We need a floor-standing six-axis industrial robot arm for small workshops that tend machines, pack and do light welding. They have people nearby, not robot specialists. Rated payload is 6 kg including the gripper, with its centre of mass anywhere within 50 mm of the middle of the tool face, and reach is 850 mm from the turning axis to that face. I want 0.8 m/s at the tool with the arm stretched out, at least 280° of turn at the base, and a return to the same point within 0.5 mm. We'll build 100 a year.

The tool face has to be ISO 9409-1-31.5-4-M5. Customers' floor plates take eight M12 cap screws on a 340 mm circle. Keep the base inside a 550 mm circle round the turning axis, not counting the cable plug, and the whole arm under 90 kg so the workshop hoist can handle it. The control cabinet is a separate job: it gives 100 V at 800 W for the big axes, plus 36, 24 and 5 V. If power fails, the arm must stay where it is and still know its position when power returns. No loose leads outside, and no way for fingers to get into the drives. It works indoors, with dust and some spatter.

We're a small foundry and machine shop. We pour in sand, our mills are three-axis, and two fitters will build the arms. Sheet and plastics work can go out.

## Design

**1. What the payload asks of each joint**

The payload weighs 59 N. I take it 50 mm off the tool face, in the worst direction. Link masses are estimates.

- Tool roll: 59 × 0.05 = 2.9 N m.
- Wrist pitch: the face is 52 mm from the pitch axis, so 59 × 0.102 = 6.0 N m, about 6.2 with the wrist's own weight. Forearm roll sees the same with the wrist bent square.
- Elbow, forearm level: 59 × 0.557 = 33 N m, plus about 21 from the links, gives 54, or up to √(54² + (206 × 0.091)²) = 57 dipped, as the weight lies above the axis.
- Shoulder, arm stretched: 57 + 206 N × 0.335 m = 126 N m, less about 5 for the weight below the shoulder, gives 121.
- Waist: no gravity, only inertia, about 10 kg m² stretched out.

I rate the axes from waist to tool at 60, 145, 60, 16, 10 and 3.5 N m, with peaks of 100, 220, 85, 28, 18 and 7.

**2. One upper arm, beside the forearm**

The upper arm is 335 mm long. The forearm runs 455 mm to the wrist, on a line 91 mm above the elbow axis, and the tool face lies 52 mm further on. Stretched out, that gives 335 + √(91² + 507²) = 850 mm. The tool flange is 16 mm thick for this: with 13 mm the reach would be 847, 3 mm short.

A forked upper arm would support the elbow on both sides, but needs a second long casting and a second shoulder support. A single arm puts the forearm's load 86 mm off the elbow bearing: 206 × 0.086 = 18 N m of tilt, or 24 with the wrist bent away from it. A crossed-roller bearing takes that, so the fork loses.

**3. The elbow motor sits below the shoulder**

Placed at the elbow, the 4.2 kg motor would load the shoulder. Placed 208 mm below the shoulder, it helps to balance the arm. The difference is 41 N × 0.543 m = 22 N m, which would raise 121 to 143 of the 145 rated.

A long belt then has to reach the elbow. If the reducer sat at the motor, the belt would carry joint torque: 85 N m on a 27 mm pulley radius is 3.1 kN. I put the reducer at the elbow, so the belt carries motor torque only: 1.4 N m on 25.5 mm is 55 N.

**4. Slow motors, belts and strain-wave reducers**

At these joint speeds no motor passes 1300 rpm, so closed-loop steppers suit; a servo's higher speed would go unused. Strain-wave units have little play, a hollow shaft for cables on the first four axes, and their own crossed-roller bearings. Torques below assume about 70% efficiency.

- Waist: 62.5:1, 90°/s, 938 rpm, 2.3 N m at peak.
- Shoulder: 125:1, 60°/s, 1250 rpm, 2.5 N m. I estimate 2.5 to 2.7 N m from the motor on 100 V, which may leave no margin.
- Elbow: 86:1, 75°/s, 1076 rpm, 1.4 N m; about 2.9 available.
- Forearm roll: 50:1, 120°/s, 0.8 N m. The motor has 1.2 at standstill and less at 1000 rpm, so the peak at full speed is to be tested, as on the next two axes.
- Wrist pitch: 50:1, 120°/s, 0.5 N m from a 1.2 N m motor.
- Tool roll: 50:1, 150°/s, about 0.2 N m from a 0.5 N m motor.

The elbow's size 25 reducer should bear about 63 N m continuously and 137 at repeated peaks. The shoulder's size 32 unit must be confirmed for 145 and 220 on the supplier's data sheet.

Every motor has a spring-applied brake and a multi-turn absolute encoder. The shoulder brake holds 4 × 125 = 500 N m and the elbow's 2.5 × 86 = 215, before losses.

**5. A short wrist, driven from behind**

A tool motor behind the flange is 92 mm long with its brake and encoder. Wholly in front of the pitch axis, it would push the payload out by about 80 mm and add 59 × 0.08 = 4.7 N m, taking that axis past its 10 N m. Behind the axis, its tail and its cable would swing out of the fork as the wrist pitches. So the tool motor sits in the forearm and drives through a belt, a cross shaft and mitre gears. The price is that pitching the wrist also turns the tool train, and the controller must correct for it.

The pitch reducer sits in one cheek of the fork. A 6005 bearing in the other floats in its seat, so the two supports don't fight.

**6. Stiff links from sand**

- The base disc is grey iron, since its weight never loads a motor. At 500 N m of shoulder brake slip with the arm upright and pushed at the tool face, the floor takes 500 × 1.27 / 0.85 = 747 N m and the worst screw 4 × 747 / (8 × 0.34) = 1.1 kN. The foot sweeps over the screws, so their heads sit in 13 mm counterbores.
- Foot, column, upper arm, elbow housing, tail cover and forearm are A356. At 100 sets a year sand patterns suit, and the foundry is ours.
- The upper arm is closed by a 6 mm cast deck into a box, because an open tray would twist under the forearm's offset load.
- The shoulder hub is turned from 6061 and held by six M8 on an 80 mm circle: 500 / 0.04 / 6 = 2.1 kN each at brake slip.

**7. Cables through the joints**

Seven bundles enter at one connector behind the foot and run through the hollow joints in plastic sleeves. Each is held on both sides of a joint and lies loose between. At the waist, 160° over 450 mm is 356° per metre, against 360 for the wire, so that free length can't shrink. A hit on the end stop, 3° further on, brings it briefly to 362, so the length must grow to 163 / 0.36 = 453 mm. Couplings in the column and beside the roll motor let the harness part. The elbow motor's lead has to leave the arm cover for a few centimetres to reach its plug, so a small hood encloses both. It is glued to the cover and comes off with it.

**8. Making**

- Castings: 1.5° draft on most walls and 2.5 mm of stock on milled seats. Seats face square directions to suit three-axis mills.
- Hub, collar, sleeves and tool flange: turned. Elbow adaptor, blocks and wrist body: milled from bar or plate.
- Motor plates, shelf, tray, hatch and shield: laser-cut steel; only the shield is bent.
- Arm cover and two forearm shells: vacuum-formed ABS, open shapes that lift off a tool.
- Head cover, nose cover, belt guard and lead hood: printed resin, because they carry seats, wings or a foot that a formed sheet can't.
- Bought: motors, reducers, pulleys, belts, bearings, mitre gears, connectors and screws.

**9. Assembly and service**

1. Build the foot with its waist drive, bolt it to the base from below, then clamp the harness.
2. Lower the column on and tie the bundles with the waist at mid-range.
3. Set in the shoulder motor, then the hub with its belt, then the reducer. Add the upper arm.
4. Build elbow housing, forearm and wrist as one module and slide it into the arm.
5. Fit the elbow drive, tension its belt with two jack screws, then add the shield and tray.
6. Join the harness, set the encoder zeros with gauge pins, and close the covers.

The elbow belt changes with the cover, shield, tray and drive off. The waist, shoulder and roll belts ring the harness, so their bundles must be unplugged and drawn back first. Any belt or motor work means zeroing that axis again.

**10. Check against the brief**

- Payload 6 kg, 50 mm off: every axis is within its rated torque on estimated masses; shoulder 121 of 145, elbow 57 of 60. To be tested; the elbow's links must be weighed before release, and lightened if over.
- Reach 850 mm: met, at 850 with the wrist straight and 851 at best.
- Tool speed 0.8 m/s: the shoulder alone gives 1.05 rad/s × 0.850 = 0.89. To be tested, since the shoulder motor may have no margin; if so, it must accelerate more gently.
- Base turn 280°: met, 320°.
- Return within 0.5 mm: to be tested. I expect about 0.3 mm of play. At full stretch the payload also winds up the reducers; at the stiffness usual for their sizes, the shoulder's gives 53 N m / 110,000 N m/rad × 850 = 0.4 mm of sag and the elbow's 33 / 50,000 × 507 = 0.3 mm. At the same load the sag repeats, but once a part is picked up or set down it adds to the play, about 1 mm in all, so each point must be taught with the load that the arm brings there. A point reached both loaded and empty misses 0.5 mm: the controller must correct for the load.
- Tool face and floor circle: met, with four M5 on 31.5 mm and eight M12 holes on 340 mm.
- Base within 550 mm: met; the connector reaches 244 mm from the axis, a 488 mm circle.
- Mass under 90 kg: about 80 estimated; to be weighed.
- 100 V, 800 W: all three large axes at peak torque and full speed give 499 W, or about 710 W at 70%. Winding losses come on top, with 90 W left, so to be tested; if they need more, the peaks must be kept apart.
- Power failure: the encoders keep the position, met. Holding is to be tested, since the arm can sink a little before the brakes close. The brakes sit on the motors, so an axis is let go when its belt breaks or is taken off. Even the wrist alone can then drop the payload 0.2 m, enough to hurt a hand. A slipping shoulder brake pulls its belt with only 4 / 0.0255 = 157 N, and a 15 mm belt of this kind usually breaks at 2 kN or more, so wear is the danger. The manual must have each belt changed after 5000 hours, about two and a half years of single shifts, or at once if it is cracked or frayed. That interval is my choice and is to be tested. A break still drops the arm: that stays open, and needs a brake at the reducer. The manual must also have the arm propped or hung from the hoist before a belt or motor comes off.
- No loose leads outside: met for the arm's own. The harness runs inside, and the hood on the arm cover encloses the few centimetres of the elbow motor's lead that would otherwise show beside its drive. A gripper's or torch's lines have no way inside, so a flexible conduit, clamped to each link, must be added.
- Fingers: belts are covered; the remaining gaps are to be tested with a finger probe.
- People nearby: not shown. Nothing in the model senses them, so the buyer must be asked for a fence or scanner.
- Dust and spatter: reducers are sealed and covers painted; spatter on the plastic covers is to be tested.
- 100 a year: the processes suit it; fitters' hours are not costed, and must fit 2 × 2000 / 100 = 40 an arm.

design.py (build123d, millimetres) builds the pieces and their assembly, and ends with product, the parts list, where each made piece names the folder of its shop programs. Its other words: bodies: what moves as one, the first standing still; joins: how the copies of a body hold; joints: a tree, each at 0 in the pose drawn; couples: gears, screws, belts and cables; cables: drawn only; order: each copy with the way it comes from, and how far; show: about six seconds of the product at work; stands: false if it is held, hung or bolted down; mounted: what a wall, door or bench holds; yearly: how many are made in a year; spec: the ratings, loads, sizes and flows of such a product; drives: what moves each axis; tools: tool points with their payload. Part 1 of 5:

FILE: design.py
"""Six-axis industrial arm, 6 kg, 850 mm reach: stepper motors, toothed belts, sand castings and plastic covers."""
import functools
import math
from dataclasses import dataclass, replace

from build123d import *


# ---------------------------------------------------------------- axes and pose
SHOULDER_Z = 420            # shoulder axis above the floor
UPPER_ARM = 335             # shoulder to elbow
ELBOW_OFFSET = 91           # forearm axis above the elbow
FOREARM = 455               # elbow to wrist centre, along the forearm
TOOL = 52                   # wrist centre to flange face
ARM_LEAN, FOREARM_DIP = 30, 13
RANGES = {"waist": (-145, 175), "shoulder": (-15, 130), "elbow": (-252, 8), "forearm roll": (-170, 170), "wrist pitch": (-105, 105), "tool roll": (-360, 360)}
OVERRUN = 3                 # from a software limit to its stop; the forearm roll has room for 1
DRAFT = 1.5                 # the usual draft of the sand castings
STOCK = 2.5                 # machining stock on their seats
COVER_WALL = 3

# Frames. Side frames have X rearward, Y along or up, Z along the shoulder axis; roll frames have Z forward and Y up.
SHOULDER = Pos(0, 0, SHOULDER_Z) * Location(Plane.YZ)
ARM = SHOULDER * Rot(0, 0, -ARM_LEAN)
FORE = ARM * Pos(0, UPPER_ARM) * Rot(0, 0, ARM_LEAN + FOREARM_DIP) * Pos(0, ELBOW_OFFSET)
TO_ROLL = Rot(0, -90, 0)
ROLL = FORE * TO_ROLL
WRIST = FORE * Pos(-FOREARM, 0)
HAND = WRIST * TO_ROLL
FLIP = Rot(180, 0, 0)
TO_SIDE = TO_ROLL.inverse()

CLEARANCE = {2.5: 2.9, 3: 3.4, 4: 4.5, 5: 5.5, 6: 6.6, 8: 9}
PITCH = {2.5: 0.45, 3: 0.5, 4: 0.7, 5: 0.8, 6: 1, 8: 1.25}
HEAD = {2.5: 4.5, 3: 5.5, 4: 7, 5: 8.5, 6: 10, 8: 13}
BUTTON_HEAD = {4: 7.6, 5: 9.5, 8: 14}
WASHER = {4: (4.3, 9, 0.8), 6: (6.4, 12, 1.6)}
LEAD_IN = 0.5
EDGE_BREAK = 0.4            # on the castings' cut edges that a hand meets; the mill breaks them, and they are drawn square
TIGHT, SLIP = 0.02, 0.04    # under size in a dowel hole or a pressed outer ring's seat; off a pilot
K5 = 0.01                   # over size under a pressed inner ring
# Each axis is zeroed again after work on its belt or motor. At its angle here, a gauge pin with two sides relieved (DIN 6321 C) joins reamed holes in its two links.
# The forearm roll has one hole, and its dog is run against the pin. The pins are tools, and come out again
MASTER = {"waist": 15, "shoulder": 30, "elbow": -88, "forearm roll": -115, "wrist pitch": 0, "tool roll": 0}
GAUGE, SMALL_GAUGE = 6, 4
DOWEL, SMALL_DOWEL, DOWEL_PLAY = (6, 16, 9), (4, 12, 7), 0.03      # they clock the pieces of one link: diameter, length, depth pressed in


@dataclass(frozen=True)
class Holes:
    """A pattern of like holes. Each place has its Z out of the face."""
    places: list
    d: float
    depth: float
    kind: str = "drill"     # drill, ream, tap
    blind: bool = False
    recess: tuple = ()      # counterbore: diameter, depth
    sunk: float = 0         # countersink diameter
    pitch: float = 0

    @property
    def drilled(self):
        return self.depth + (3 * self.pitch if self.blind else 0)

    def from_behind(self):
        return replace(self, places=[p * Pos(0, 0, -self.depth) * FLIP for p in self.places], recess=())


def tapped(places, d, depth, blind=True, pitch=0):
    return Holes(places, d, depth, "tap", blind, pitch=pitch or PITCH[d])


def reamed(places, d, depth, blind=True):
    return Holes(places, d, depth, "ream", blind, pitch=0.5)


def dowel_seat(places, pin):
    return reamed(places, pin[0] - TIGHT, pin[2])


def clear(places, d, depth, recess=0):
    return Holes(places, CLEARANCE[d], depth, recess=(HEAD[d] + (1 if d > 2.5 else 0.8), recess) if recess else ())


def polar(r, angle):
    return r * math.cos(math.radians(angle)), r * math.sin(math.radians(angle))


def spots(points, z, down=False):
    return [Pos(x, y, z) * (FLIP if down else Location()) for x, y in points]


def ring(d, count, first=0, at=(0, 0)):
    return [(at[0] + x, at[1] + y) for x, y in (polar(d / 2, first + 360 * k / count) for k in range(count))]


def four(x, y, at=(0, 0)):
    return [(at[0] + i * x, at[1] + j * y) for i, j in ((1, 1), (-1, 1), (-1, -1), (1, -1))]


def facing(point, way):
    return Location(Plane(origin=point, z_dir=way))


def radial(r, angle, z):
    return facing((*polar(r, angle), z), (*polar(1, angle), 0))


# ---------------------------------------------------------------- bought drive units
@dataclass(frozen=True)
class Motor:
    """A NEMA stepper. Its face is at z = 0 and its shaft points to +z."""
    size: float
    length: float
    square: float           # of its fixing holes
    screw: float
    ear: float              # thickness of the flange; 0 where the face is tapped
    pilot: float
    shaft: float
    reach: float
    brake: tuple            # diameter, length
    cap: tuple              # encoder: side, length
    key: tuple = ()         # without one its shaft has a flat

    @property
    def plug(self):
        """The middle of the plug on the encoder's +y side."""
        return Vector(0, self.cap[0] / 2 + PLUG / 2, -self.length - self.brake[1] - self.cap[1] / 2)


# DIN 6885 A: width, height, length, depth in the shaft
MOTOR_KEY, SMALL_KEY, INPUT_KEY = (5, 5, 16, 3), (2, 2, 8, 1.2), (4, 4, 10, 2.5)
PLUG, MOTOR_KEY_Z = 12, 15
WAIST_MOTOR = SHOULDER_MOTOR = Motor(86, 80, 69.6, 5, 10, 73, 14, 25, (72, 32), (56, 18), MOTOR_KEY)    # NEMA 34
ROLL_MOTOR = PITCH_MOTOR = Motor(57, 56, 47.1, 4, 5, 38.1, 8, 20, (50, 28), (42, 18), SMALL_KEY)        # NEMA 23
TOOL_MOTOR = Motor(42, 48, 31, 3, 0, 22, 5, 20, (40, 26), (40, 18))                                     # NEMA 17


@dataclass(frozen=True)
class WaveGear:
    """A sealed strain-wave unit with its crossed-roller bearing. The flange's seat is at z = 0 and the output points to +z."""
    flange: tuple           # diameter, thickness
    fixing: tuple           # circle, count, screw
    pilot: tuple            # diameter, length
    output: tuple           # diameter, z of its face
    spigot: tuple           # diameter, length
    taps: tuple             # circle, count, screw
    shaft: tuple            # diameter, bore, length behind the seat, length of the pulley's seat

    @property
    def fixing_ring(self):
        return ring(*self.fixing[:2])

    @property
    def tap_ring(self):
        return ring(*self.taps[:2], 180 / self.taps[1])


GEAR_32 = WaveGear((142, 20), (132, 12, 5), (96, 6), (115, 44), (85, 4), (100, 12, 5), (45, 36, 28, 18))
GEAR_25 = WaveGear((110, 18), (102, 12, 4), (78, 4), (90, 38), (60, 4), (77, 16, 4), (38, 29, 3, 18))       # its shaft takes the pulley on the output's side
GEAR_20 = WaveGear((90, 17), (84, 12, 3), (66, 4), (75, 35), (50, 3), (62, 8, 4), (30, 21, 26, 13))
PITCH_GEAR_D, PITCH_GEAR_BODY, PITCH_GEAR_Z, PITCH_GEAR_HUB, PITCH_GEAR_FACE = 62, 49, (32, 45, 52), 36, 28.5     # size 17, flat
PITCH_GEAR_FIXING, PITCH_GEAR_TAPS = ring(56, 8, 22.5), ring(22, 6, 30)
TOOL_GEAR_D, TOOL_GEAR_BODY, TOOL_GEAR_Z, TOOL_GEAR_HUB, TOOL_GEAR_FACE = 54, 40, (12, 31, 35), 30, 36             # size 11
TOOL_GEAR_FIXING, TOOL_GEAR_TAPS = ring(47.5, 8, 22.5), ring(13, 6)
MITRE_TEETH, MITRE_BACK, MITRE_HUB = 20, 20, 16     # module 1; they run in lithium EP grease, NLGI 2


@dataclass(frozen=True)
class Pulley:
    """A catalogue pulley for HTD belts, bought with its bore, keyway and thread finished."""
    pitch: int
    teeth: int
    width: float
    bore: float
    lips: tuple = (0, 0)    # thickness of the flange at its lower and its upper end
    key: tuple = ()
    set_screw: float = 0
    material: str = "aluminium"

    @property
    def r(self):
        return self.pitch * self.teeth / (2 * math.pi) - BELT[self.pitch][0]

    @property
    def grip(self):
        """The radius at which its set screw bears: on the key, or on the shaft's flat."""
        return self.bore / 2 + (self.key[1] - self.key[3] if self.key else -FLAT)


FLAT, KEY_ROOM = 0.5, 0.3
BELT = {3: (0.38, 1.2), 5: (0.57, 1.7)}                             # pitch line, back
GROOVE = {3: (1.25, 0.95, 9, 0.3), 5: (2.2, 1.6, 6, 0.5)}           # ISO 13050, form H: depth, root radius, flank angle, tip radius
# A pair with one flange each, on opposite sides, guides its belt and lets it slide on straight.
INPUT_PULLEY, MOTOR_PULLEY = Pulley(5, 40, GEAR_32.shaft[3], 45, (0, 1), INPUT_KEY, 3), Pulley(5, 32, 18, 14, (1, 0), MOTOR_KEY, 3)
ROLL_PULLEY, ROLL_PINION = Pulley(5, 30, GEAR_20.shaft[3], 30, (0, 1), INPUT_KEY, 3), Pulley(5, 30, 13, 8, (1, 0), SMALL_KEY, 3)
# The elbow's belt is long, so both its pulleys have two flanges.
DRIVE_PULLEY, ELBOW_PULLEY = Pulley(5, 32, 18, 14, (1, 1), MOTOR_KEY, 3), Pulley(5, 34, GEAR_25.shaft[3], 38, (1, 1), INPUT_KEY, 3, "steel")
PITCH_PINION, PITCH_PULLEY = (Pulley(3, 24, 10, bore, (1, 1), SMALL_KEY, 3) for bore in (8, 6))
TOOL_PINION, CROSS_PULLEY = (Pulley(3, 24, 10, bore, (1, 1), set_screw=3) for bore in (5, 6))
BEARINGS = {"6005": (25, 32, 47, 12), "696": (6, 8.9, 15, 5)}      # each with two contact seals (2RS) and greased for life
SPIGOT_ROOM, SLEEVE_FLANGE, SLEEVE_GAP, SLEEVE_WALL, SLEEVE_OUT = 0.2, 3, 0.5, 1.5, 2
TOOLING_D, PAD_GRIP = 6.6, 0.2      # holes that hold a casting on the mill; under size in a buffer's bore


def bearing_seat(name):
    """For an outer ring that slides in: the fork's bearing floats."""
    return BEARINGS[name][2] + TIGHT / 2


def angle_of(width, r):
    """The angle that half this width takes up at radius r."""
    return math.degrees(math.asin(width / 2 / r))


def sleeve_seat(gear):
    """Diameter and depth of the seat that centres a cable sleeve, and the depth of the spigot's, which traps it."""
    depth = gear.spigot[1] + SPIGOT_ROOM
    return gear.shaft[1] + 16, depth + SLEEVE_FLANGE, depth


# ---------------------------------------------------------------- base
BASE_D, BASE_H, BASE_RIM, BASE_DECK = 420, 53, 12, 12
WELL_D, WELL_Z, WELL_UNDERSIDE = 150, 28, 15
DAIS_D, DAIS_H = 264, 1.5                                                   # the low round step under the foot
POST_R, POST_ANGLE, POST_D, POST_H, MARK_ANGLE, LUG_ANGLE = 170, 15, 16, 19, 29, 53
POST_BOSS, TOOLING_R = 22, 142                                              # thickness of the deck at the post
PORT_ANGLE, PORT_PAD, PORT_FACE, PORT_Z = 157.5, 60, 211, 27                # the connector behind the foot
PORT = Rot(0, 0, PORT_ANGLE) * Pos(PORT_FACE, 0, PORT_Z) * Location(Plane.YZ)
PORT_WINDOW, PORT_DEPTH = (82, 35, 5.5), 28                                 # panel cut-out of size 16 B
PORT_FLANGE, PORT_SCREWS = (113, 43, 4), four(51.5, 16)                     # bulkhead housing, size 16 B
EARTH = Rot(0, 0, PORT_ANGLE) * Pos(135, 36, BASE_H - BASE_DECK) * FLIP     # under the deck
MARK = Pos(*polar(POST_R, MARK_ANGLE), BASE_H) * Rot(0, 0, 90)
MARK_PLATE, MARK_SCREWS = (34, 14, 2.5), [(-10, 0), (10, 0)]
# A comb under the well clamps the seven bundles clear of the floor, each in a groove of its own width; from here on they twist with the waist
WELL_FACE, BASE_BORE, COMB, COMB_R, COMB_SCREWS, COMB_PITCH, COMB_GRIP = 172, 44, (12, 78, 10), 68, [(0, -33), (0, 33)], 8, 0.5
BUNDLES = {"waist": 7, "tool": 6, "elbow": 7, "trunk": 5, "shoulder": 7, "pitch": 6, "roll": 6}
COMB_LANES = {name: COMB_PITCH * (k - len(BUNDLES) // 2) for k, name in enumerate(BUNDLES)}
COMB_AT = Rot(0, 0, PORT_ANGLE) * Pos(COMB_R, 0, WELL_UNDERSIDE)
COMB_HOLES = {"screws": clear(spots(COMB_SCREWS, -COMB[2], True), 4, COMB[2], 4.5)}
WAIST_MASTER_R = 180                                                        # under the foot's tail
BASE_HOLES = {
    "master": reamed(spots([polar(WAIST_MASTER_R, 180 + MASTER["waist"])], BASE_H), GAUGE, BASE_DECK + 1, False),
    "anchors": Holes(spots(ring(2 * POST_R, 8), BASE_H), 14, BASE_H, recess=(20, 13)),     # only for M12 cap screws, ISO 4762, in drop-in anchors or a tapped plate: the foot sweeps over them
    "post": Holes(spots([polar(POST_R, POST_ANGLE)], BASE_H), POST_D, POST_BOSS + 1, "ream"),
    "tooling": Holes(spots(ring(2 * TOOLING_R, 2, -100), BASE_H), TOOLING_D, BASE_DECK + 1),
    "mark": tapped([MARK * p for p in spots(MARK_SCREWS, 0)], 3, BASE_DECK + 1, False),
    "gear": clear(spots(GEAR_32.tap_ring, WELL_UNDERSIDE, True), 5, WELL_Z - WELL_UNDERSIDE, 5.5),
    "comb": tapped([COMB_AT * p for p in spots(COMB_SCREWS, 0, True)], 4, 8),
    "port": tapped([PORT * p for p in spots(PORT_SCREWS, 0)], 4, 9),
    "earth": tapped([EARTH], 4, 6.5),
    "bond": tapped([radial(BASE_D / 2, POST_ANGLE + 2, 40)], 6, 12)}      # for the cell's bonding strap

# ---------------------------------------------------------------- foot and waist drive
FOOT_X, FOOT_HALF, FOOT_Z = (-189, 77), 78, (57, 158)
FOOT_SLOPE = ((77, 84), (12, 158))                  # the nose, as x and z
FOOT_TAIL = ((-167, 158), (-181, 126), (-188, 90))
NOSE_HALF, NOSE_END, NOSE_FLOOR, FOOT_HOLE = 46, 68, 84, 84
FOOT_ROOM, FOOT_FLOOR, TONGUE_HALF, TONGUE_X, TONGUE_Z = (-154, 2, 60.5), 80, 62, (-112, -26), 118
WAIST_SEAT = WELL_Z + GEAR_32.output[1]
WAIST_GEAR = Pos(0, 0, WAIST_SEAT) * FLIP
WAIST_CENTRES, SHOULDER_CENTRES = 92.3, 119.8       # belts 365-5M-15 and 420-5M-15
PLATE, PLATE_SCREWS, PLATE_SLOT = (86, 122, 6), four(28, 52), 6
PEDESTAL_Z = WAIST_SEAT + GEAR_32.shaft[2] + 1
WAIST_DRIVE = Pos(-WAIST_CENTRES, 0, PEDESTAL_Z + PLATE[2]) * FLIP
# The waist motor's plate sits on a slide, which two screws clamp from outside to set the belt
SLIDE, SLIDE_SCREWS, SLIDE_SEAT = (76, 18, 17), (-12, 12), 69
SLIDE_AT = Pos(-WAIST_CENTRES, TONGUE_HALF - SLIDE[1] / 2, PEDESTAL_Z - SLIDE[2] / 2)
SLIDE_HOLES = {"plate": tapped(spots([(x, y - SLIDE_AT.position.Y) for x, y in PLATE_SCREWS if y > 0], SLIDE[2] / 2), 6, SLIDE[2], False),
               "clamp": tapped([facing((x, SLIDE[1] / 2, 0), (0, 1, 0)) for x in SLIDE_SCREWS], 6, SLIDE[1], False)}
# Before that, a screw in the foot's back draws the plate toward itself to tension the belt
DRAW_Y, DRAW_MOUTH, DRAW_IN = 26, -187, 8
DRAW_Z, DRAW_SEAT = PEDESTAL_Z + PLATE[2] / 2, -WAIST_CENTRES - PLATE[0] / 2 + DRAW_IN - 50
SUMP, SUMP_FLOOR = (-140, -78, 34), 74              # under the motor's pulley: the belt passes there when it is changed
GAUGE_NICHE, GAUGE_NICHE_X = (9, 77, 132), -173     # in the foot's back, over the gauge pin's hole
# The stop post runs into a tunnel at each end of the range, and meets a polyurethane pad there
TUNNEL_W, TUNNEL_H, TUNNEL_END, WAIST_PAD = 20, 16, 7.5, 15
WAIST_PAD_FACE = 180 - (RANGES["waist"][1] - RANGES["waist"][0]) / 2 - OVERRUN - angle_of(POST_D, POST_R)
SIDE_BOLTS, SIDE_BOLT_Z, NOSE_SCREWS = (-98, -69, -40), 130, [(52, -28), (52, 28)]
FOOT_HOLES = {
    "master": reamed(spots([(-WAIST_MASTER_R, 0)], FOOT_Z[0], True), GAUGE, GAUGE_NICHE[1] - FOOT_Z[0] + 1, False),
    "draw": clear([facing((DRAW_MOUTH, DRAW_Y, DRAW_Z), (-1, 0, 0))], 4, FOOT_ROOM[0] + 3 - DRAW_MOUTH, DRAW_SEAT - DRAW_MOUTH),
    "gear": tapped(spots(GEAR_32.fixing_ring, WAIST_SEAT, True), 5, 11.5),
    "nose": tapped(spots(NOSE_SCREWS, NOSE_FLOOR), 5, NOSE_FLOOR - WAIST_SEAT, False),
    "sides": clear([facing((x, way * FOOT_HALF, SIDE_BOLT_Z), (0, way, 0)) for way in (-1, 1) for x in SIDE_BOLTS], 8, FOOT_HALF - TONGUE_HALF, 8)}

# ---------------------------------------------------------------- column and shoulder drive
# z, back face, front face, half width
COLUMN_FLARE = [(165, -166, 10, 75), (171, -159, 4, 67), (181, -153, -8, 60), (193, -151, -19, 56), (208, -150, -25, 55)]
COLUMN_WAIST = [(208, -150, -25, 55), (235, -151, -25, 55), (262, -153, -25, 55), (290, -156, -25, 55), (318, -160, -25, 55), (346, -160, -25, 55)]
COLUMN_HEAD = (456, -152, -25, 55)
COLUMN_ROOM = [(100, -143, 2, 48), (160, -143, 2, 48), (197, -144, -31, 48), (262, -147, -31, 48), (325, -152, -31, 48), (343, -150, -31, 45.5), (362, -149, -40, 45.5), (451, -142, -40, 45.5)]
COLUMN_CORNER, DECK_Z, DECK_WINDOW, NECK_BACK = 12, 458, (-136, -106, 30), -42
CAP_CROWN = (30, 26, 10)                            # its rounding at the sides, the back and the front
CAP_EDGE = [(-128, 347), (-76, 455)]                # slanted edge of the head cover's sides
CAP_SCREWS, CAP_GAP, LAMPS = [(-94, 438), (-107, 411), (-120, 384)], 0.6, [(-85, -7), (-85, 7)]
CAP_TOP, LAMP_D, LIGHT_PIPE = COLUMN_HEAD[0] + CAP_CROWN[0], 4, (3.8, 18, 5.5, 1)       # a light pipe shuts each lamp's hole: shank, length, head, its height
SERVICE_WINDOW = (32, 365, 445)                     # in the column's back, under the head cover
# A hatch in the column's back opens on the waist motor's plug and the bundles beside it
HATCH, HATCH_WINDOW, HATCH_SCREWS, HATCH_FACE, HATCH_Z = (76, 84, 1.5), (52, 68), four(32, 28), -156, 230
HATCH_AT = Pos(HATCH_FACE, 0, HATCH_Z) * Location(Plane.YZ) * Rot(0, 180, 0)
HUB_SEAT, HUB_NECK, HUB_PILOT, HUB_BORE, HUB_D, HUB_END, HUB_FLARE = -23, 106, 60, 50, 156, 53, (-8, 10)
# The shoulder's belt is changed with the reducer in place: it passes flat between the cable sleeve and the hub's floor, and out through the window
SHOULDER_SEAT, HUB_FLOOR, BELT_WINDOW = 22, -14, (42, -12, 13)
SHOULDER_MASTER, HUB_NOTCH = (75, -20), 6           # radius and angle of the gauge pin's notch in the hub's rim, and its depth
# The shoulder's stop block is let into the hub behind the arm, beside the thread for an M10 lifting eye
STOP_ANGLE, STOP_SEAT, STOP_W, STOP_PLAY, STOP_Z, STOP_H, STOP_SCREWS = 75, 73, 30, 0.08, (7, HUB_END), 35, [(-7, 15), (7, 15)]
STOP_BLOCK = Rot(0, 0, STOP_ANGLE) * Pos(STOP_SEAT, 0) * Location(Plane.YZ)
EYE_ANGLE, EYE_SEAT, EYE_Z, EYE_SPOT = 105, 76, 13, 26
SHOULDER_GEAR = SHOULDER * Pos(0, 0, SHOULDER_SEAT)
MOTOR_PAD = SHOULDER_SEAT - GEAR_32.shaft[2] - 1 - PLATE[2]
SHOULDER_DRIVE = SHOULDER * Pos(0, -SHOULDER_CENTRES, MOTOR_PAD) * Rot(0, 0, 90)
PAD_HALF, MOTOR_WINDOW = (50, 61), (47, 45)
GUARD_TOP, GUARD_SCREWS = 24, [(12, -52), (12, 52)]
HUB_BOLTS, HUB_DOWEL = ring(80, 6), [(0, 40)]
BOARD, BOARD_CORNER, BOARD_SCREWS, BOARD_LIFT = (56, 64, 1.6), 2, four(23.5, 27.5), 6
BOARD_AT = Pos(-73, 0, DECK_Z + BOARD_LIFT)
# The arm's harness plugs into a shelf that hangs under the deck
SHELF, SHELF_DROP, SHELF_POSTS, SHELF_POWER, SHELF_SIGNAL = (38, 84, 2.5), 80, [(0, -37), (0, 37)], four(9, 24), four(9, 8)
# Each motor has two couplings of Micro-Fit 3.0 size, 2 x 3 ways: section, ends when mated, latch, span of the panel ears, and the window
COUPLING, COUPLING_ENDS, COUPLING_LATCH, COUPLING_EARS, COUPLING_WINDOW = (9.9, 8.3), (-10, 15), (3.4, 2.7), 17, (10.7, 9.1, 1.3)
# Two posts hold the shelf on its standoffs. The bundles that come up from the waist are tied to them
TIE_POST, SHELF_TIE_Z, POST_LANES = 48, -45, {"tool": 7, "pitch": 7, "roll": -7, "elbow": -7.5, "trunk": -13.5}
SHELF_AT = Pos(-108, 0, COLUMN_ROOM[-1][0] - SHELF_DROP - SHELF[2])
COLUMN_HOLES = {
    "tongue": tapped([facing((x, way * TONGUE_HALF, SIDE_BOLT_Z), (0, way, 0)) for way in (-1, 1) for x in SIDE_BOLTS], 8, TONGUE_HALF - COLUMN_ROOM[0][3], False),
    "hub": tapped([SHOULDER * p for p in spots(HUB_BOLTS, HUB_SEAT)], 8, 14.5),
    "dowel": dowel_seat([SHOULDER * p for p in spots(HUB_DOWEL, HUB_SEAT)], DOWEL),
    "hatch": tapped([HATCH_AT * p for p in spots(HATCH_SCREWS, 0)], 4, 14, False),
    "plate": tapped([SHOULDER_DRIVE * p for p in spots(PLATE_SCREWS, 0)], 6, 14.5),
    "board": tapped([BOARD_AT * p for p in spots(BOARD_SCREWS, -BOARD_LIFT)], 3, DECK_Z - COLUMN_ROOM[-1][0], False),
    "shelf": clear([SHELF_AT * p for p in spots(SHELF_POSTS, DECK_Z - SHELF_AT.position.Z)], 4, DECK_Z - COLUMN_ROOM[-1][0]),
    "cap": tapped([facing((x, way * (COLUMN_HEAD[3] - COVER_WALL - CAP_GAP), z), (0, way, 0)) for way in (-1, 1) for x, z in CAP_SCREWS], 4, 6.5, False)}
HUB_HOLES = {
    "column": Holes(spots(HUB_BOLTS, HUB_FLOOR), CLEARANCE[8], HUB_FLOOR - HUB_SEAT, recess=(BUTTON_HEAD[8] + 1, 4.5)),
    "dowel": reamed(spots(HUB_DOWEL, HUB_FLOOR), DOWEL[0] + DOWEL_PLAY, HUB_FLOOR - HUB_SEAT, False),
    "gear": tapped(spots(GEAR_32.fixing_ring, SHOULDER_SEAT), 5, 11),
    "stop": tapped([STOP_BLOCK * p for p in spots(STOP_SCREWS, 0)], 6, 17),
    "eye": tapped([radial(EYE_SEAT, EYE_ANGLE, EYE_Z)], 10, 19, pitch=1.5)}
STOP_HOLES = {"screws": clear(spots(STOP_SCREWS, STOP_H), 6, STOP_H, 15)}
PLATE_HOLES = {"motor": tapped(spots(four(34.8, 34.8), PLATE[2]), 5, PLATE[2], False), "guard": tapped(spots(GUARD_SCREWS, PLATE[2]), 4, PLATE[2], False),
               "draw": tapped([facing((-PLATE[0] / 2, -DRAW_Y, PLATE[2] / 2), (-1, 0, 0))], 4, DRAW_IN + 4)}

# ---------------------------------------------------------------- upper arm and elbow drive
ARM_ENDS, ARM_HALF, ARM_WIDEST, ARM_SIDE_R = (-268, 406), 108, -80, 3100
ARM_END_R, ARM_CORNERS = (250, 280), (14, 58)
ARM_INNER, ARM_STEP, ARM_RIM, ARM_STEP_R = 55, 72, 77, 122
ARM_COVER = [(0, 77.5), (2.4, 131), (4, 143), (8, 154), (15, 162), (25, 167), (34, 168)]   # inset and height of its shoulder
DISH_END, DISH_HALF, DISH_DEPTH = 86, 62, 4
HUMP_END, HUMP_HALF, HUMP_TOP = -36, 57, 190
HOOD_HALF, HOOD_Y, HOOD_FOOT, HOOD_TOP = 13, (-162, -148), -124, 250     # over the elbow motor's lead and plug, with room for the drive to slide
CUT_Y, CUT_Z, CUT_NOTCH = -157, 123, (54, -148)     # cut-out for the elbow drive, with a notch across the hump that is narrower than a finger
DRIVE_Y, CROSS_RIB_Y = -208, -95                    # belt 1250-5M-15
ARM_FLOOR, ARM_WALL, ARM_RIB, ARM_RIB_TOP, BOSS_TOP, LOW_BOSS_TOP = 8, (4.6, 12), 7, 105, 108, 82
# From shoulder to elbow a cast deck closes the core into a box. A wall round the reducer's screws joins it to the shoulder's boss; the sand core hangs in its windows
ARM_DECK, ARM_DECK_Y, ARM_WINDOWS, ARM_BOSS, ARM_WELL = (98, 104), (10, 325), [(50, (0, 150)), (36, (0, 222))], 132, 116
ARM_FACES = [(170, (0, 0), ARM_INNER), (158, (0, UPPER_ARM - 9), ARM_STEP)]      # milled where the hub and the elbow turn past, and the risers stood
COVER_POSTS = [(way * c, s, way * wall) for c, s, wall in ((74, 251, 75), (83, 70, 90), (88, -142, 95)) for way in (-1, 1)]       # with the end of their bosses in the wall
COVER_SCREWS = [post[:2] for post in COVER_POSTS]
SIDE_SCREWS, SIDE_SCREW_Z, STANDOFF, DIMPLE_D = (226, 94), 89, 45, 12
# A tray keeps the harness off the belt. Its neck takes two ties; beyond them it widens, and the bundles lie loose on it in a bow
TRAY_X, TRAY_Y, TRAY_FIELD, TRAY, TRAY_LIFT, TRAY_TRIM = (-11, 15), (35, 290), (-38, 115), 1.5, 40, (56, 1)
TRAY_SCREWS, TRAY_TIES, TRAY_Z = [(40, 72), (40, 240)], (45, 100), BOSS_TOP + TRAY_LIFT
# The elbow motor's bundle rises between the belt's two runs, tied to a post on the shoulder's boss
ARM_POST, ARM_POST_H, ARM_TIE_Z = (-POST_LANES["elbow"], -60), 70, 141
# Two sleeved pins meet the shoulder's stop block; a dog on the elbow's adaptor meets the ends of a pad that two more pins hold
SHOULDER_STOP_R, SHOULDER_PIN, SHOULDER_PIN_IN, SHOULDER_BUFFER, SHOULDER_BOSS_TOP = 100, (16, 40), 18, (40, 20), 81
SHOULDER_STOPS = [polar(SHOULDER_STOP_R, STOP_ANGLE + ARM_LEAN - q + way * (OVERRUN + angle_of(STOP_W + SHOULDER_BUFFER[0], SHOULDER_STOP_R))) for q, way in zip(RANGES["shoulder"], (1, -1))]
DOG_R_OUT, DOG_ANGLE, DOG_HALF, DOG_ROOT, DOG_TOP = 70, 169, 9, 3.2, ARM_STEP - 1
ELBOW_PIN, ELBOW_PIN_IN, ELBOW_PIN_ANGLE, ELBOW_PAD = (10, 24), 14, 20, (60, 78, 10)
ELBOW_PAD_HALF = 180 - (RANGES["elbow"][1] - RANGES["elbow"][0]) / 2 - OVERRUN - DOG_HALF
ELBOW_PAD_AT = Pos(0, UPPER_ARM) * Rot(0, 0, DOG_ANGLE + ARM_LEAN + FOREARM_DIP + sum(RANGES["elbow"]) / 2 + 180)
ELBOW_PAD_PINS = [polar(sum(ELBOW_PAD[:2]) / 2, way * ELBOW_PIN_ANGLE) for way in (-1, 1)]
ELBOW_STOPS = [tuple((ELBOW_PAD_AT * Pos(*p)).position)[:2] for p in ELBOW_PAD_PINS]
ARM_TOOLING = [(82, -48, 74), (-82, -48, 74), (*ARM_WINDOWS[1][1], ARM_STEP + ARM_FLOOR)]       # with the height of their bosses
ELBOW_MASTER_R = 64
ARM_MASTERS = [polar(SHOULDER_MASTER[0], SHOULDER_MASTER[1] + ARM_LEAN - MASTER["shoulder"]), *ring(2 * ELBOW_MASTER_R, 1, 90 + ARM_LEAN + FOREARM_DIP + MASTER["elbow"], (0, UPPER_ARM))]
# The elbow's strain-wave unit lies in a boss at the arm's end. As at the waist it is turned round: its output is screwed to the boss's lid, and its housing turns
# with the next link, here on an adaptor that is bolted to the elbow housing. Its crossed-roller bearing carries the forearm
ELBOW_SEAT, ELBOW_BOSS, ELBOW_BOSS_Y, ELBOW_DOME, ELBOW_LID = 76, 130, 305, (122, 20), 7        # the dome: diameter at its foot, slope
ELBOW_FACE = ELBOW_SEAT + GEAR_25.output[1]
ELBOW_TOP, ELBOW_ROOMS = ELBOW_FACE + ELBOW_LID, [(116, ELBOW_SEAT + GEAR_25.flange[1] + 5), (GEAR_25.output[0] + 2, ELBOW_FACE)]      # diameter, z of the ceiling
ADAPTOR_D, ADAPTOR_PILOT, ADAPTOR_BORE, ADAPTOR_FLOOR = 114, 32, 24, ELBOW_SEAT - GEAR_25.pilot[1] - SPIGOT_ROOM
BLOCK, BLOCK_NOSE, BLOCK_ROOM, BLOCK_BOLTS = (124, 90, 40), 8, (46, 30), four(54, 26)
JACKS, JACK_PIN, JACK_PIN_IN, JACK_Z, JACK_MOUTH = [(-24, -33), (24, -33)], (8, 30), 16, 8, -49.7      # two screws in the block push on pins in the arm to tension the belt
# The drive's square head is a stool that lifts the motor's pulley to the belt; the belt leaves it by a window toward the elbow
STOOL_Z, STOOL, STOOL_SPIGOT, STOOL_WINDOW, RATING_PLATE = LOW_BOSS_TOP + BLOCK[2], (90, 28, 7), (80, 3), (59, 24), (26, 14, 0.8)
MOTOR_SCREWS = four(WAIST_MOTOR.square / 2, WAIST_MOTOR.square / 2)         # NEMA 34
SHIELD, SHIELD_NOTCH, SHIELD_AT = 1.5, (62, 24), ARM * Pos(0, CUT_Y - 1, STOOL_Z) * Rot(90, 0, 0)     # it shuts the cut-out round the stool, and straddles the belt
SHIELD_WALL, SHIELD_TAB = [(99, 3, 0), (98, 16, 20), (92, 30, 15), (80, 37, 15), (51, 37, 3), (47, 64, 14), (5.5, 64, 2), (5.5, 39.5, 5)], [(99, 3, 0), (96, 80, 6), (46.5, 96, 3), (46.5, 3, 0)]
DRIVE_STEPS = (36, 58, 124, 168, 216)               # motor's flange, front shield, stator, brake, encoder
ELBOW_DRIVE = ARM * Pos(0, DRIVE_Y, STOOL_Z)
DRIVE_PULLEY_Z = 6                                  # from the motor's face
ELBOW_PULLEY_Z = STOOL_Z + STOOL[1] - DRIVE_PULLEY_Z - DRIVE_PULLEY.width
INPUT_END = ELBOW_PULLEY_Z + ELBOW_PULLEY.width
ELBOW_BOLTS, ELBOW_DOWEL = ring(57, 6, 30), ring(57, 1, 180)


def side_screw_places():
    """On the cover's flanks, square to them."""
    (d0, z0), (d1, z1) = ARM_COVER[:2]
    lean, places = math.atan2(d1 - d0, z1 - z0), []
    for s in SIDE_SCREWS:
        r = ARM_SIDE_R - d0 - (SIDE_SCREW_Z - z0) * math.tan(lean)
        turn = math.asin((s - ARM_WIDEST) / r)
        for way in (-1, 1):
            places.append(facing((way * (ARM_HALF - ARM_SIDE_R + r * math.cos(turn)), s, SIDE_SCREW_Z), (way * math.cos(turn), math.sin(turn), math.tan(lean))))
    return places


ARM_HOLES = {
    "gear": clear(spots(GEAR_32.tap_ring, LOW_BOSS_TOP), 5, LOW_BOSS_TOP - SHOULDER_SEAT - GEAR_32.output[1], 5.5),
    "block": tapped(spots([(x, y + DRIVE_Y) for x, y in BLOCK_BOLTS], LOW_BOSS_TOP), 6, 15),
    "elbow gear": clear(spots([(x, y + UPPER_ARM) for x, y in GEAR_25.tap_ring], ELBOW_TOP), 4, ELBOW_LID),
    "shoulder master": reamed(spots(ARM_MASTERS[:1], ARM_INNER, True), GAUGE, ARM_TOOLING[0][2] - ARM_INNER, False),
    "elbow master": reamed(spots(ARM_MASTERS[1:], ARM_STEP, True), GAUGE, ARM_RIB_TOP - ARM_STEP, False),
    "standoffs": tapped(spots(COVER_SCREWS + TRAY_SCREWS, BOSS_TOP), 4, 9),
    "post": tapped(spots([ARM_POST], LOW_BOSS_TOP), 4, 9),
    "jack pins": Holes(spots([(x, y + DRIVE_Y) for x, y in JACKS], LOW_BOSS_TOP), JACK_PIN[0] - TIGHT, JACK_PIN_IN, "ream", True, pitch=0.5),
    "shoulder pins": Holes(spots(SHOULDER_STOPS, ARM_INNER, True), SHOULDER_PIN[0] - TIGHT, SHOULDER_PIN_IN, "ream", True, pitch=0.5),
    "elbow pins": Holes(spots(ELBOW_STOPS, ARM_STEP, True), ELBOW_PIN[0] - TIGHT, ELBOW_PIN_IN, "ream", True, pitch=0.5),
    "tooling": Holes([Pos(*p) for p in ARM_TOOLING], TOOLING_D, 20),
    "sides": tapped([p * Pos(0, 0, -COVER_WALL - 0.2) for p in side_screw_places()], 4, 9)}
BLOCK_HOLES = {"motor": clear(spots(MOTOR_SCREWS, BLOCK_ROOM[1], True), 5, BLOCK[2] - BLOCK_ROOM[1], 5),
               "jacks": tapped([facing((x, JACK_MOUTH, JACK_Z), (0, -1, 0)) for x, y in JACKS], 6, 8, False)}
STOOL_HOLES = {"motor": clear(spots(MOTOR_SCREWS, STOOL[1]), 5, STOOL[1])}

# ---------------------------------------------------------------- elbow housing and roll drive (roll frame)
DRUM_R, DRUM_Z, SEAM_Z, DRUM_END, TAIL_TOP = 59, 15, -31, -101, -30
BOX_HALF, BOX_Y, BOX_FRONT, BOX_STEP, TAIL_END, TAIL_BOTTOM = 60, (-151, -36), 40, -62, -186, -131
ROLL_SEAT, DRUM_RECESS, BOX_ROOM = -19, 92, (44, -141, -58, 32)
ROLL_GEAR = ROLL * Pos(0, 0, ROLL_SEAT)
ROLL_CENTRES, ROLL_BRIDGE_Z = 80, (-46, -52)        # belt 310-5M-9
ROLL_DRIVE = ROLL * Pos(0, -ROLL_CENTRES, ROLL_BRIDGE_Z[1])
ROLL_BRIDGE_HALF, ROLL_BRIDGE_LEG, ROLL_BRIDGE_SCREWS, ROLL_BRIDGE_Y = 54, 43, four(49, 7, (0, -57)), (-71, -43)
# The wrist motors' four couplings snap into a wing of the bridge, beside the roll motor and in its frame; its own bundle passes under the bridge
TAIL_LANE, TAIL_POWER, TAIL_SIGNAL, TAIL_WING, ROLL_LANE = 38.5, (13, 28), (-2, 43), (30, 49, 51), (25, 33.5)
TAIL_WALL, TAIL_DRAFT, TAIL_SEAT, DRUM_SCREWS, BOX_SCREWS = 4.5, 1, -37, [(-37, 36), (37, 36)], [(-28, -146), (28, -146)]
SERVICE, SERVICE_Y, SERVICE_Z, SERVICE_PITCH = (57, 20, 17), 55, -16, 20     # the drilled block on the drum
RIB = (12, 67, -93)
COLLAR_D, FOREARM_REAR, COLLAR_PILOT, COLLAR_BORE, REAR_WALL = 96, 42, 40, 18, 21
# A flat dog in the collar meets a pad on a pin in the drum's far side
ROLL_DOG_ANGLE, ROLL_DOG_Z, ROLL_DOG_D, ROLL_DOG_IN, ROLL_DOG_OUT, ROLL_BLADE = -25, 23, 8, 10, 11, 4
ROLL_STOP_R, ROLL_PIN, ROLL_PAD, ROLL_BOSS_D = 54, (6, 24), (10.5, 12.5, 12), 18
ROLL_STOP = polar(ROLL_STOP_R, ROLL_DOG_ANGLE + 180)
ROLL_MASTER = polar(ROLL_STOP_R, ROLL_DOG_ANGLE + MASTER["forearm roll"] - angle_of(GAUGE + ROLL_BLADE, ROLL_STOP_R))
ELBOW_SIDE = Pos(0, -ELBOW_OFFSET, 0) * TO_SIDE
MASTER_SPOT, MASTER_SPOT_Z = 11, 55                 # a spot face round the elbow's gauge hole
HOUSING_HOLES = {
    "roll master": reamed(spots([ROLL_MASTER], DRUM_Z), GAUGE, 10),
    "elbow master": reamed([ELBOW_SIDE * p for p in spots([(0, ELBOW_MASTER_R)], MASTER_SPOT_Z)], GAUGE, 8),
    "dowel": dowel_seat([ELBOW_SIDE * p for p in spots(ELBOW_DOWEL, BOX_HALF)], DOWEL),
    "gear": tapped(spots(GEAR_20.fixing_ring, ROLL_SEAT), 3, ROLL_SEAT - SEAM_Z, False),
    "stop": Holes(spots([ROLL_STOP], DRUM_Z), ROLL_PIN[0] - TIGHT, ROLL_PIN[1] - ROLL_PAD[2], "ream", True, pitch=0.5),
    "bridge": tapped(spots(ROLL_BRIDGE_SCREWS, SEAM_Z, True), 4, 11),
    "tail": tapped(spots(DRUM_SCREWS + BOX_SCREWS, SEAM_Z, True), 5, 11),
    "adaptor": tapped([ELBOW_SIDE * p for p in spots(ELBOW_BOLTS, BOX_HALF)], 6, 13.5),
    "service": tapped([facing((x, SERVICE_Y, SERVICE_Z), (0, 1, 0)) for x in (-SERVICE_PITCH, SERVICE_PITCH)], 5, 8.5),
    "plug": tapped([radial(DRUM_R - 1.5, 0, SERVICE_Z)], 5, 12.5, False)}
ADAPTOR_HOLES = {"bolts": clear(spots(ELBOW_BOLTS, ADAPTOR_FLOOR), 6, ADAPTOR_FLOOR - BOX_HALF, 6.3),
                 "gear": tapped(spots(GEAR_25.fixing_ring, ELBOW_SEAT), 4, 8.5)}
TAIL_HOLES = {"drum": clear(spots(DRUM_SCREWS, DRUM_END, True), 5, SEAM_Z - DRUM_END, 9), "box": clear(spots(BOX_SCREWS, SEAM_Z), 5, SEAM_Z - TAIL_SEAT)}
SERVICE_HOLES = {"screws": clear(spots([(-SERVICE_PITCH, 0), (SERVICE_PITCH, 0)], SERVICE[2]), 5, SERVICE[2], 8), "accessory": tapped(spots([(0, 0)], SERVICE[2]), 6, SERVICE[2], False)}
COLLAR_Z = ROLL_SEAT + GEAR_20.output[1]
COLLAR_DOWEL = ring(GEAR_20.taps[0], 1, 90)
COLLAR_HOLES = {"bolts": clear(spots(GEAR_20.tap_ring, FOREARM_REAR), 4, FOREARM_REAR - COLLAR_Z),
                "dowel": dowel_seat(spots(COLLAR_DOWEL, FOREARM_REAR), SMALL_DOWEL),
                "dog": Holes([radial(COLLAR_D / 2, ROLL_DOG_ANGLE, ROLL_DOG_Z)], ROLL_DOG_D, ROLL_DOG_IN, "ream", True, pitch=0.4)}
ROLL_PAD_HOLES = {"pin": Holes(spots([(0, 0)], ROLL_PAD[2]), ROLL_PIN[0] - PAD_GRIP, ROLL_PAD[2])}
ROLL_BRIDGE_HOLES = {"motor": tapped(spots(four(23.55, 23.55, (0, -ROLL_CENTRES)), ROLL_BRIDGE_Z[1], True), 4, 6, False)}

# ---------------------------------------------------------------- forearm (side frame)
FORK_HALF, FORK_END, CORE_HALF, CHEEK_HOLE = 31, -358, 55, 42
# Under its shell each cheek is scooped out. The scoop's floor runs down round the fork's end into the room, so that the wall there stays even
SCOOP_FRONT, SCOOP_HALF, SCOOP_FLOOR, SCOOP_KNEE, SCOOP_END = -396, 25, FORK_HALF + 8, -372, (-337, 4)
# along the forearm, half height at the crown, half height at the side
FOREARM_ROWS = [(-FOREARM, 37, 35.5), (-400, 38, 36.5), (-345, 39, 37), (-300, 44, 41), (-235, 53, 48), (-160, 61, 55), (-105, 64, 57), (-38, 62, 55)]
FOREARM_TAPER = [(-38, 50), (-48, 61), (-66, 73), (-92, 80), (-125, 84)]                  # radius to which the rear is rounded
SHELL_REAR = [(-105, 56, 90), (-80, 52, 70), (-62, 41, 45), (-50, 22, 18), (-47, 0, 0)]       # with the direction of its rim
SHELL_EDGE, SHELL_WALL = [(0, 0), (0.5, 4), (2, 8.5), (5, 12.3), (9, 14.4), (13, 15)], 2.5
SHELL_SCREWS = [(u, way * v) for u, v in ((-405, 26), (-250, 37), (-84, 42)) for way in (1, -1)]
FOREARM_ROOM = [(-349, 31), (-300, 35.5), (-235, 42.5), (-160, 49.5), (-105, 50), (-66, 43)]
PITCH_CENTRES, TOOL_CENTRES, LEDGE = 319.5, 240, 46                        # belts 711-3M-6 and 552-3M-6
PITCH_DRIVE = FORE * Pos(PITCH_CENTRES - FOREARM, 0, LEDGE)
TOOL_DRIVE = FORE * Pos(TOOL_CENTRES - FOREARM, 0, -LEDGE) * FLIP
PITCH_PLATE, PITCH_PLATE_SCREWS = (62, 92, 4), four(21, 40.5)
TOOL_PLATE, TOOL_PLATE_SCREWS = (46, 78, 4), four(13, 34)
WRIST_BELT_Z, STUB_BEARING_Z = 56, 38
# The wrist's stop pin screws into the far cheek, up to its head; its shank slides in a reamed hole
WRIST_STOP_R, WRIST_PIN, WRIST_PIN_THREAD, WRIST_PIN_HEAD = 28.5, (5, 34), (6, 0.75, 10), (8, 3, 7)     # shank and length; thread, pitch, length; head, height, flats
WRIST_STOP, WRIST_MASTER = (WRIST_STOP_R - FOREARM, 0), (29.5, 205)
FOREARM_HOLES = {
    "dowel": reamed([TO_ROLL * p for p in spots(COLLAR_DOWEL, FOREARM_REAR, True)], SMALL_DOWEL[0] + DOWEL_PLAY, SMALL_DOWEL[1] - SMALL_DOWEL[2] + 1),
    "master": reamed(spots(ring(2 * WRIST_MASTER[0], 1, WRIST_MASTER[1] + MASTER["wrist pitch"], (-FOREARM, 0)), -CORE_HALF, True), SMALL_GAUGE, CORE_HALF - FORK_HALF, False),
    "collar": clear([TO_ROLL * p for p in spots(GEAR_20.tap_ring, FOREARM_REAR, True)], 4, REAR_WALL),
    "gear": tapped(spots([(u - FOREARM, v) for u, v in PITCH_GEAR_FIXING], PITCH_GEAR_Z[1]), 3, 7),
    "pitch plate": tapped(spots([(u + PITCH_CENTRES - FOREARM, v) for u, v in PITCH_PLATE_SCREWS], LEDGE), 4, 9),
    "tool plate": tapped(spots([(u + TOOL_CENTRES - FOREARM, v) for u, v in TOOL_PLATE_SCREWS], -LEDGE, True), 4, 9),
    "near shell": tapped(spots(SHELL_SCREWS, CORE_HALF), 4, 9),
    "far shell": tapped(spots(SHELL_SCREWS, -CORE_HALF, True), 4, 9),
    "stop": reamed(spots([WRIST_STOP], -CORE_HALF, True), WRIST_PIN[0] + DOWEL_PLAY, CORE_HALF - FORK_HALF, False),
    "stop thread": tapped(spots([WRIST_STOP], -CORE_HALF, True), WRIST_PIN_THREAD[0], WRIST_PIN_THREAD[2] + 1.5, pitch=WRIST_PIN_THREAD[1]),
    "front accessory": tapped([facing((-339, 39.5, 0), (0, 1, 0))], 5, 11, False),
    "rear accessory": tapped([facing((-114, 63.8, 0), (0, 1, 0))], 5, 9)}
PITCH_PLATE_HOLES = {"motor": tapped(spots(four(23.55, 23.55), PITCH_PLATE[2]), 4, PITCH_PLATE[2], False)}

# ---------------------------------------------------------------- wrist (side frame), tool flange (roll frame)
WRIST_HALF, WRIST_R, WRIST_FRONT, WRIST_NOSE = 30, 33, 36, 31

WRIST_BORE, WRIST_FLOOR, MITRE_ROOM, STOP_GROOVE, WRIST_PAD = 31, 24, (26, 23), (6, 10), 12
WRIST_PAD_FACE = RANGES["wrist pitch"][1] + OVERRUN + angle_of(WRIST_PIN[0], WRIST_STOP_R)
GROOVE_REACH = WRIST_PAD_FACE + math.degrees((WRIST_PAD - STOP_GROOVE[0] / 2) / WRIST_STOP_R)
STUB_FLANGE, STUB_SCREWS, STUB_END, STUB_INNER, STUB_BORE = (45, 4), ring(38, 4, 45), 54, 21, 11
RING_Z, RING_D, RING_BORE = (TOOL_GEAR_Z[2], TOOL - 9), 55, 40.6            # 0.8 of wall or more stands beside its screws' counterbores
FLANGE_D, FLANGE_CIRCLE, FLANGE_RECESS = 40, 31.5, (20, 12.5)               # ISO 9409-1-31.5-4-M5: the rim is free for 9, and so is the recess above the screws' heads
TOOL_MASTER_Z = 39.5                                                        # under the flange ring
WRIST_HOLES = {
    "master": reamed(spots([polar(*WRIST_MASTER)], -WRIST_HALF, True), SMALL_GAUGE, 4),
    "gear": clear(spots(PITCH_GEAR_TAPS, WRIST_FLOOR, True), 4, WRIST_HALF - WRIST_FLOOR),
    "stub": tapped(spots(STUB_SCREWS, STUB_FLANGE[1] - WRIST_HALF, True), 3, 7),
    "ring": tapped([TO_ROLL * p for p in spots(TOOL_GEAR_FIXING, TOOL_GEAR_Z[1])], 2.5, 5),
    "top": tapped([facing((0, WRIST_R, 0), (0, 1, 0))], 4, 7)}
STUB_HOLES = {"screws": clear(spots(STUB_SCREWS, WRIST_HALF), 3, STUB_FLANGE[1])}
RING_HOLES = {"screws": clear(spots(TOOL_GEAR_FIXING, RING_Z[1]), 2.5, RING_Z[1] - RING_Z[0], 4),
              "master": reamed([radial(RING_D / 2, 270 + MASTER["tool roll"], TOOL_MASTER_Z)], SMALL_GAUGE, (RING_D - RING_BORE) / 2 + 0.5, False)}
FLANGE_HOLES = {
    "master": reamed([radial(FLANGE_D / 2, 270, TOOL_MASTER_Z)], SMALL_GAUGE, 4),
    "screws": clear(spots(TOOL_GEAR_TAPS, TOOL - FLANGE_RECESS[1]), 3, TOOL - FLANGE_RECESS[1] - TOOL_GEAR_FACE),
    "tool": tapped(spots(ring(FLANGE_CIRCLE, 4, 45), TOOL), 5, TOOL - TOOL_GEAR_FACE, False),
    "pin": Holes(spots([polar(FLANGE_CIRCLE / 2, 90)], TOOL), 5, TOOL - TOOL_GEAR_FACE, "ream")}


# ================================================================ sketches and plain features
def slab(x0, x1, y0, y1, r=0):
    with BuildSketch() as s:
        with Locations(((x0 + x1) / 2, (y0 + y1) / 2)):
            RectangleRounded(x1 - x0, y1 - y0, r) if r else Rectangle(x1 - x0, y1 - y0)
    return s.sketch


def panel(length, width, r=0, at=(0, 0)):
    return slab(at[0] - length / 2, at[0] + length / 2, at[1] - width / 2, at[1] + width / 2, r)


def disc(d, *points):
    with BuildSketch() as s:
        with Locations(*(points or [(0, 0)])):
            Circle(d / 2)
    return s.sketch


def slots(points, length, width, angle=0):
    with BuildSketch() as s:
        with Locations(*points):
            SlotCenterToCenter(length, width, rotation=angle)
    return s.sketch


def bar(a, b, width):
    return slots([((a[0] + b[0]) / 2, (a[1] + b[1]) / 2)], math.dist(a, b), width, math.degrees(math.atan2(b[1] - a[1], b[0] - a[0])))


def arc_slot(r, first, last, width):
    with BuildSketch() as s:
        SlotArc(Edge.make_circle(r, start_angle=first, end_angle=last), width)
    return s.sketch


def pad_outline(r, width, face, end):
    """Fills a curved groove from its round end to a flat face; both are angles."""
    way = math.copysign(1, face - end)
    return arc_slot(r, min(face, end), max(face, end), width) - Rot(0, 0, face) * panel(2 * width, 2 * width, 0, (r, way * width))


def outline(*corners):
    """A polygon; a third number rounds that corner."""
    with BuildSketch() as s:
        with BuildLine():
            Polyline(*[c[:2] for c in corners], close=True)
        make_face()
        for c in corners:
            if len(c) > 2 and c[2]:
                fillet(s.vertices().sort_by_distance((c[0], c[1], 0))[0], c[2])
    face = s.sketch.face()
    return Sketch([face if face.normal_at().Z > 0 else -face])


def prism(sketch, z0, z1, draft=0, plane=Plane.XY, edge=0):
    """The sketch from z0 to z1. With draft it narrows toward z1; edge rounds that end."""
    with BuildPart() as p:
        for face in sketch.faces():
            face = face if (face.normal_at().Z > 0) == (z1 > z0) else -face
            extrude(plane.offset(z0) * face, amount=abs(z1 - z0), taper=draft)
        if edge:
            fillet([e for e in p.edges() if abs(plane.to_local_coords(e.center()).Z - z1) < 0.01], edge)
    return p.part


def across(sketch, half, plane=Plane.XZ):
    """The sketch on a parting, drawn out to both sides with draft."""
    with BuildPart() as p:
        for way in (1, -1):
            add(prism(sketch, 0, way * half, DRAFT, plane))
    return p.part


def turned(corners):
    """A solid of revolution about Z from corners (radius, z)."""
    with BuildPart() as p:
        revolve(Plane.XZ * outline(*corners), Axis.Z)
    return p.part


def broken(corners, size=LEAD_IN):
    """A turned profile with the corners that are marked True chamfered."""
    out = []
    for before, here, after in zip(corners[-1:] + corners[:-1], corners, corners[1:] + corners[:1]):
        if len(here) > 2:
            out += [(here[0] + (p[0] - here[0]) * size / math.dist(p[:2], here[:2]), here[1] + (p[1] - here[1]) * size / math.dist(p[:2], here[:2])) for p in (before, after)]
        else:
            out.append(here)
    return out


def lofted(sections, ruled=False):
    with BuildPart() as p:
        loft(list(sections), ruled=ruled)
    return p.part


def cut(*tools):
    for tool in tools:
        add(tool, mode=Mode.SUBTRACT)


def seat(d, mouth, floor, at=(0, 0), place=Location()):
    """A bore from z = mouth to z = floor, with a lead-in."""
    way = math.copysign(LEAD_IN, floor - mouth)
    cut(place * Pos(*at) * turned([(0, mouth - way), (d / 2 + 2 * LEAD_IN, mouth - way), (d / 2, mouth + way), (d / 2, floor), (0, floor)]))


def output_seat(gear, face, way):
    """For a gear's spigot and the cable sleeve's flange behind it."""
    d, floor, step = sleeve_seat(gear)
    seat(gear.spigot[0], face, face + way * step)
    cut(prism(disc(d), face, face + way * floor))


def drill(*patterns):
    """Threads stand at their major diameter; a blind one has its core drilled three pitches deeper."""
    for h in patterns:
        r, core = h.d / 2, (h.d - h.pitch) / 2 if h.kind == "tap" else h.d / 2 - 0.1
        mouth = [(h.recess[0] / 2, 1), (h.recess[0] / 2, -h.recess[1]), (r, -h.recess[1])] if h.recess else [(h.sunk / 2, 0), (r, r - h.sunk / 2)] if h.sunk else [(r, 1)]
        floor = [(r, -h.depth), (core, -h.depth), (core, -h.drilled)] if h.blind else [(r, -h.depth - 0.01)]
        tool = turned([(0, mouth[0][1]), *mouth, *floor, (0, floor[-1][1])])
        add([place * tool for place in h.places], mode=Mode.SUBTRACT)


def moved_in(profile, wall):
    """A profile of (inset, height) points, moved inward by the wall."""
    out = []
    for k, (d, z) in enumerate(profile):
        (d0, z0), (d1, z1) = profile[max(k - 1, 0)], profile[min(k + 1, len(profile) - 1)]
        way = math.atan2(z1 - z0, d1 - d0) if 0 < k < len(profile) - 1 else (math.pi / 2 if k == 0 else 0)
        out.append((d + wall * math.sin(way), z - wall * math.cos(way)))
    return out


def stock_off(sketch, z, way=1, plane=Plane.XY):
    """Machines the stock off a seat at z that looks along way."""
    cut(prism(sketch, z, z + way * 3 * STOCK, plane=plane))


EVERYWHERE = slab(-600, 600, -600, 600)


# ================================================================ base
def base_room():
    """The hollow under the disc, between the anchor bosses."""
    with BuildSketch() as s:
        Circle(BASE_D / 2 - BASE_RIM - 1)
        for k in range(8):
            add(bar(polar(POST_R, 45 * k), polar(BASE_D, 45 * k), 40), mode=Mode.SUBTRACT)
        fillet([v for v in s.vertices() if math.hypot(v.X, v.Y) > POST_R + 20 and abs(v.Y) > 1], 8)
    return s.sketch


def base_bay():
    """One of the eight deeper bays between the ribs."""
    inner, outer, rib = WELL_D / 2 + 10, BASE_D / 2 - BASE_RIM - 3, 4.5
    half = [(inner, rib, 6), (POST_R - 24, rib, 6), (POST_R - 12, 23, 8), (outer - 3, 23, 8)]
    other = [(*tuple(Vector(x, -y).rotate(Axis.Z, 45))[:2], r) for x, y, r in half[::-1]]
    return outline(*half, (*polar(outer, 22.5), 60), *other)


BASE_PARTING = BASE_H - 3
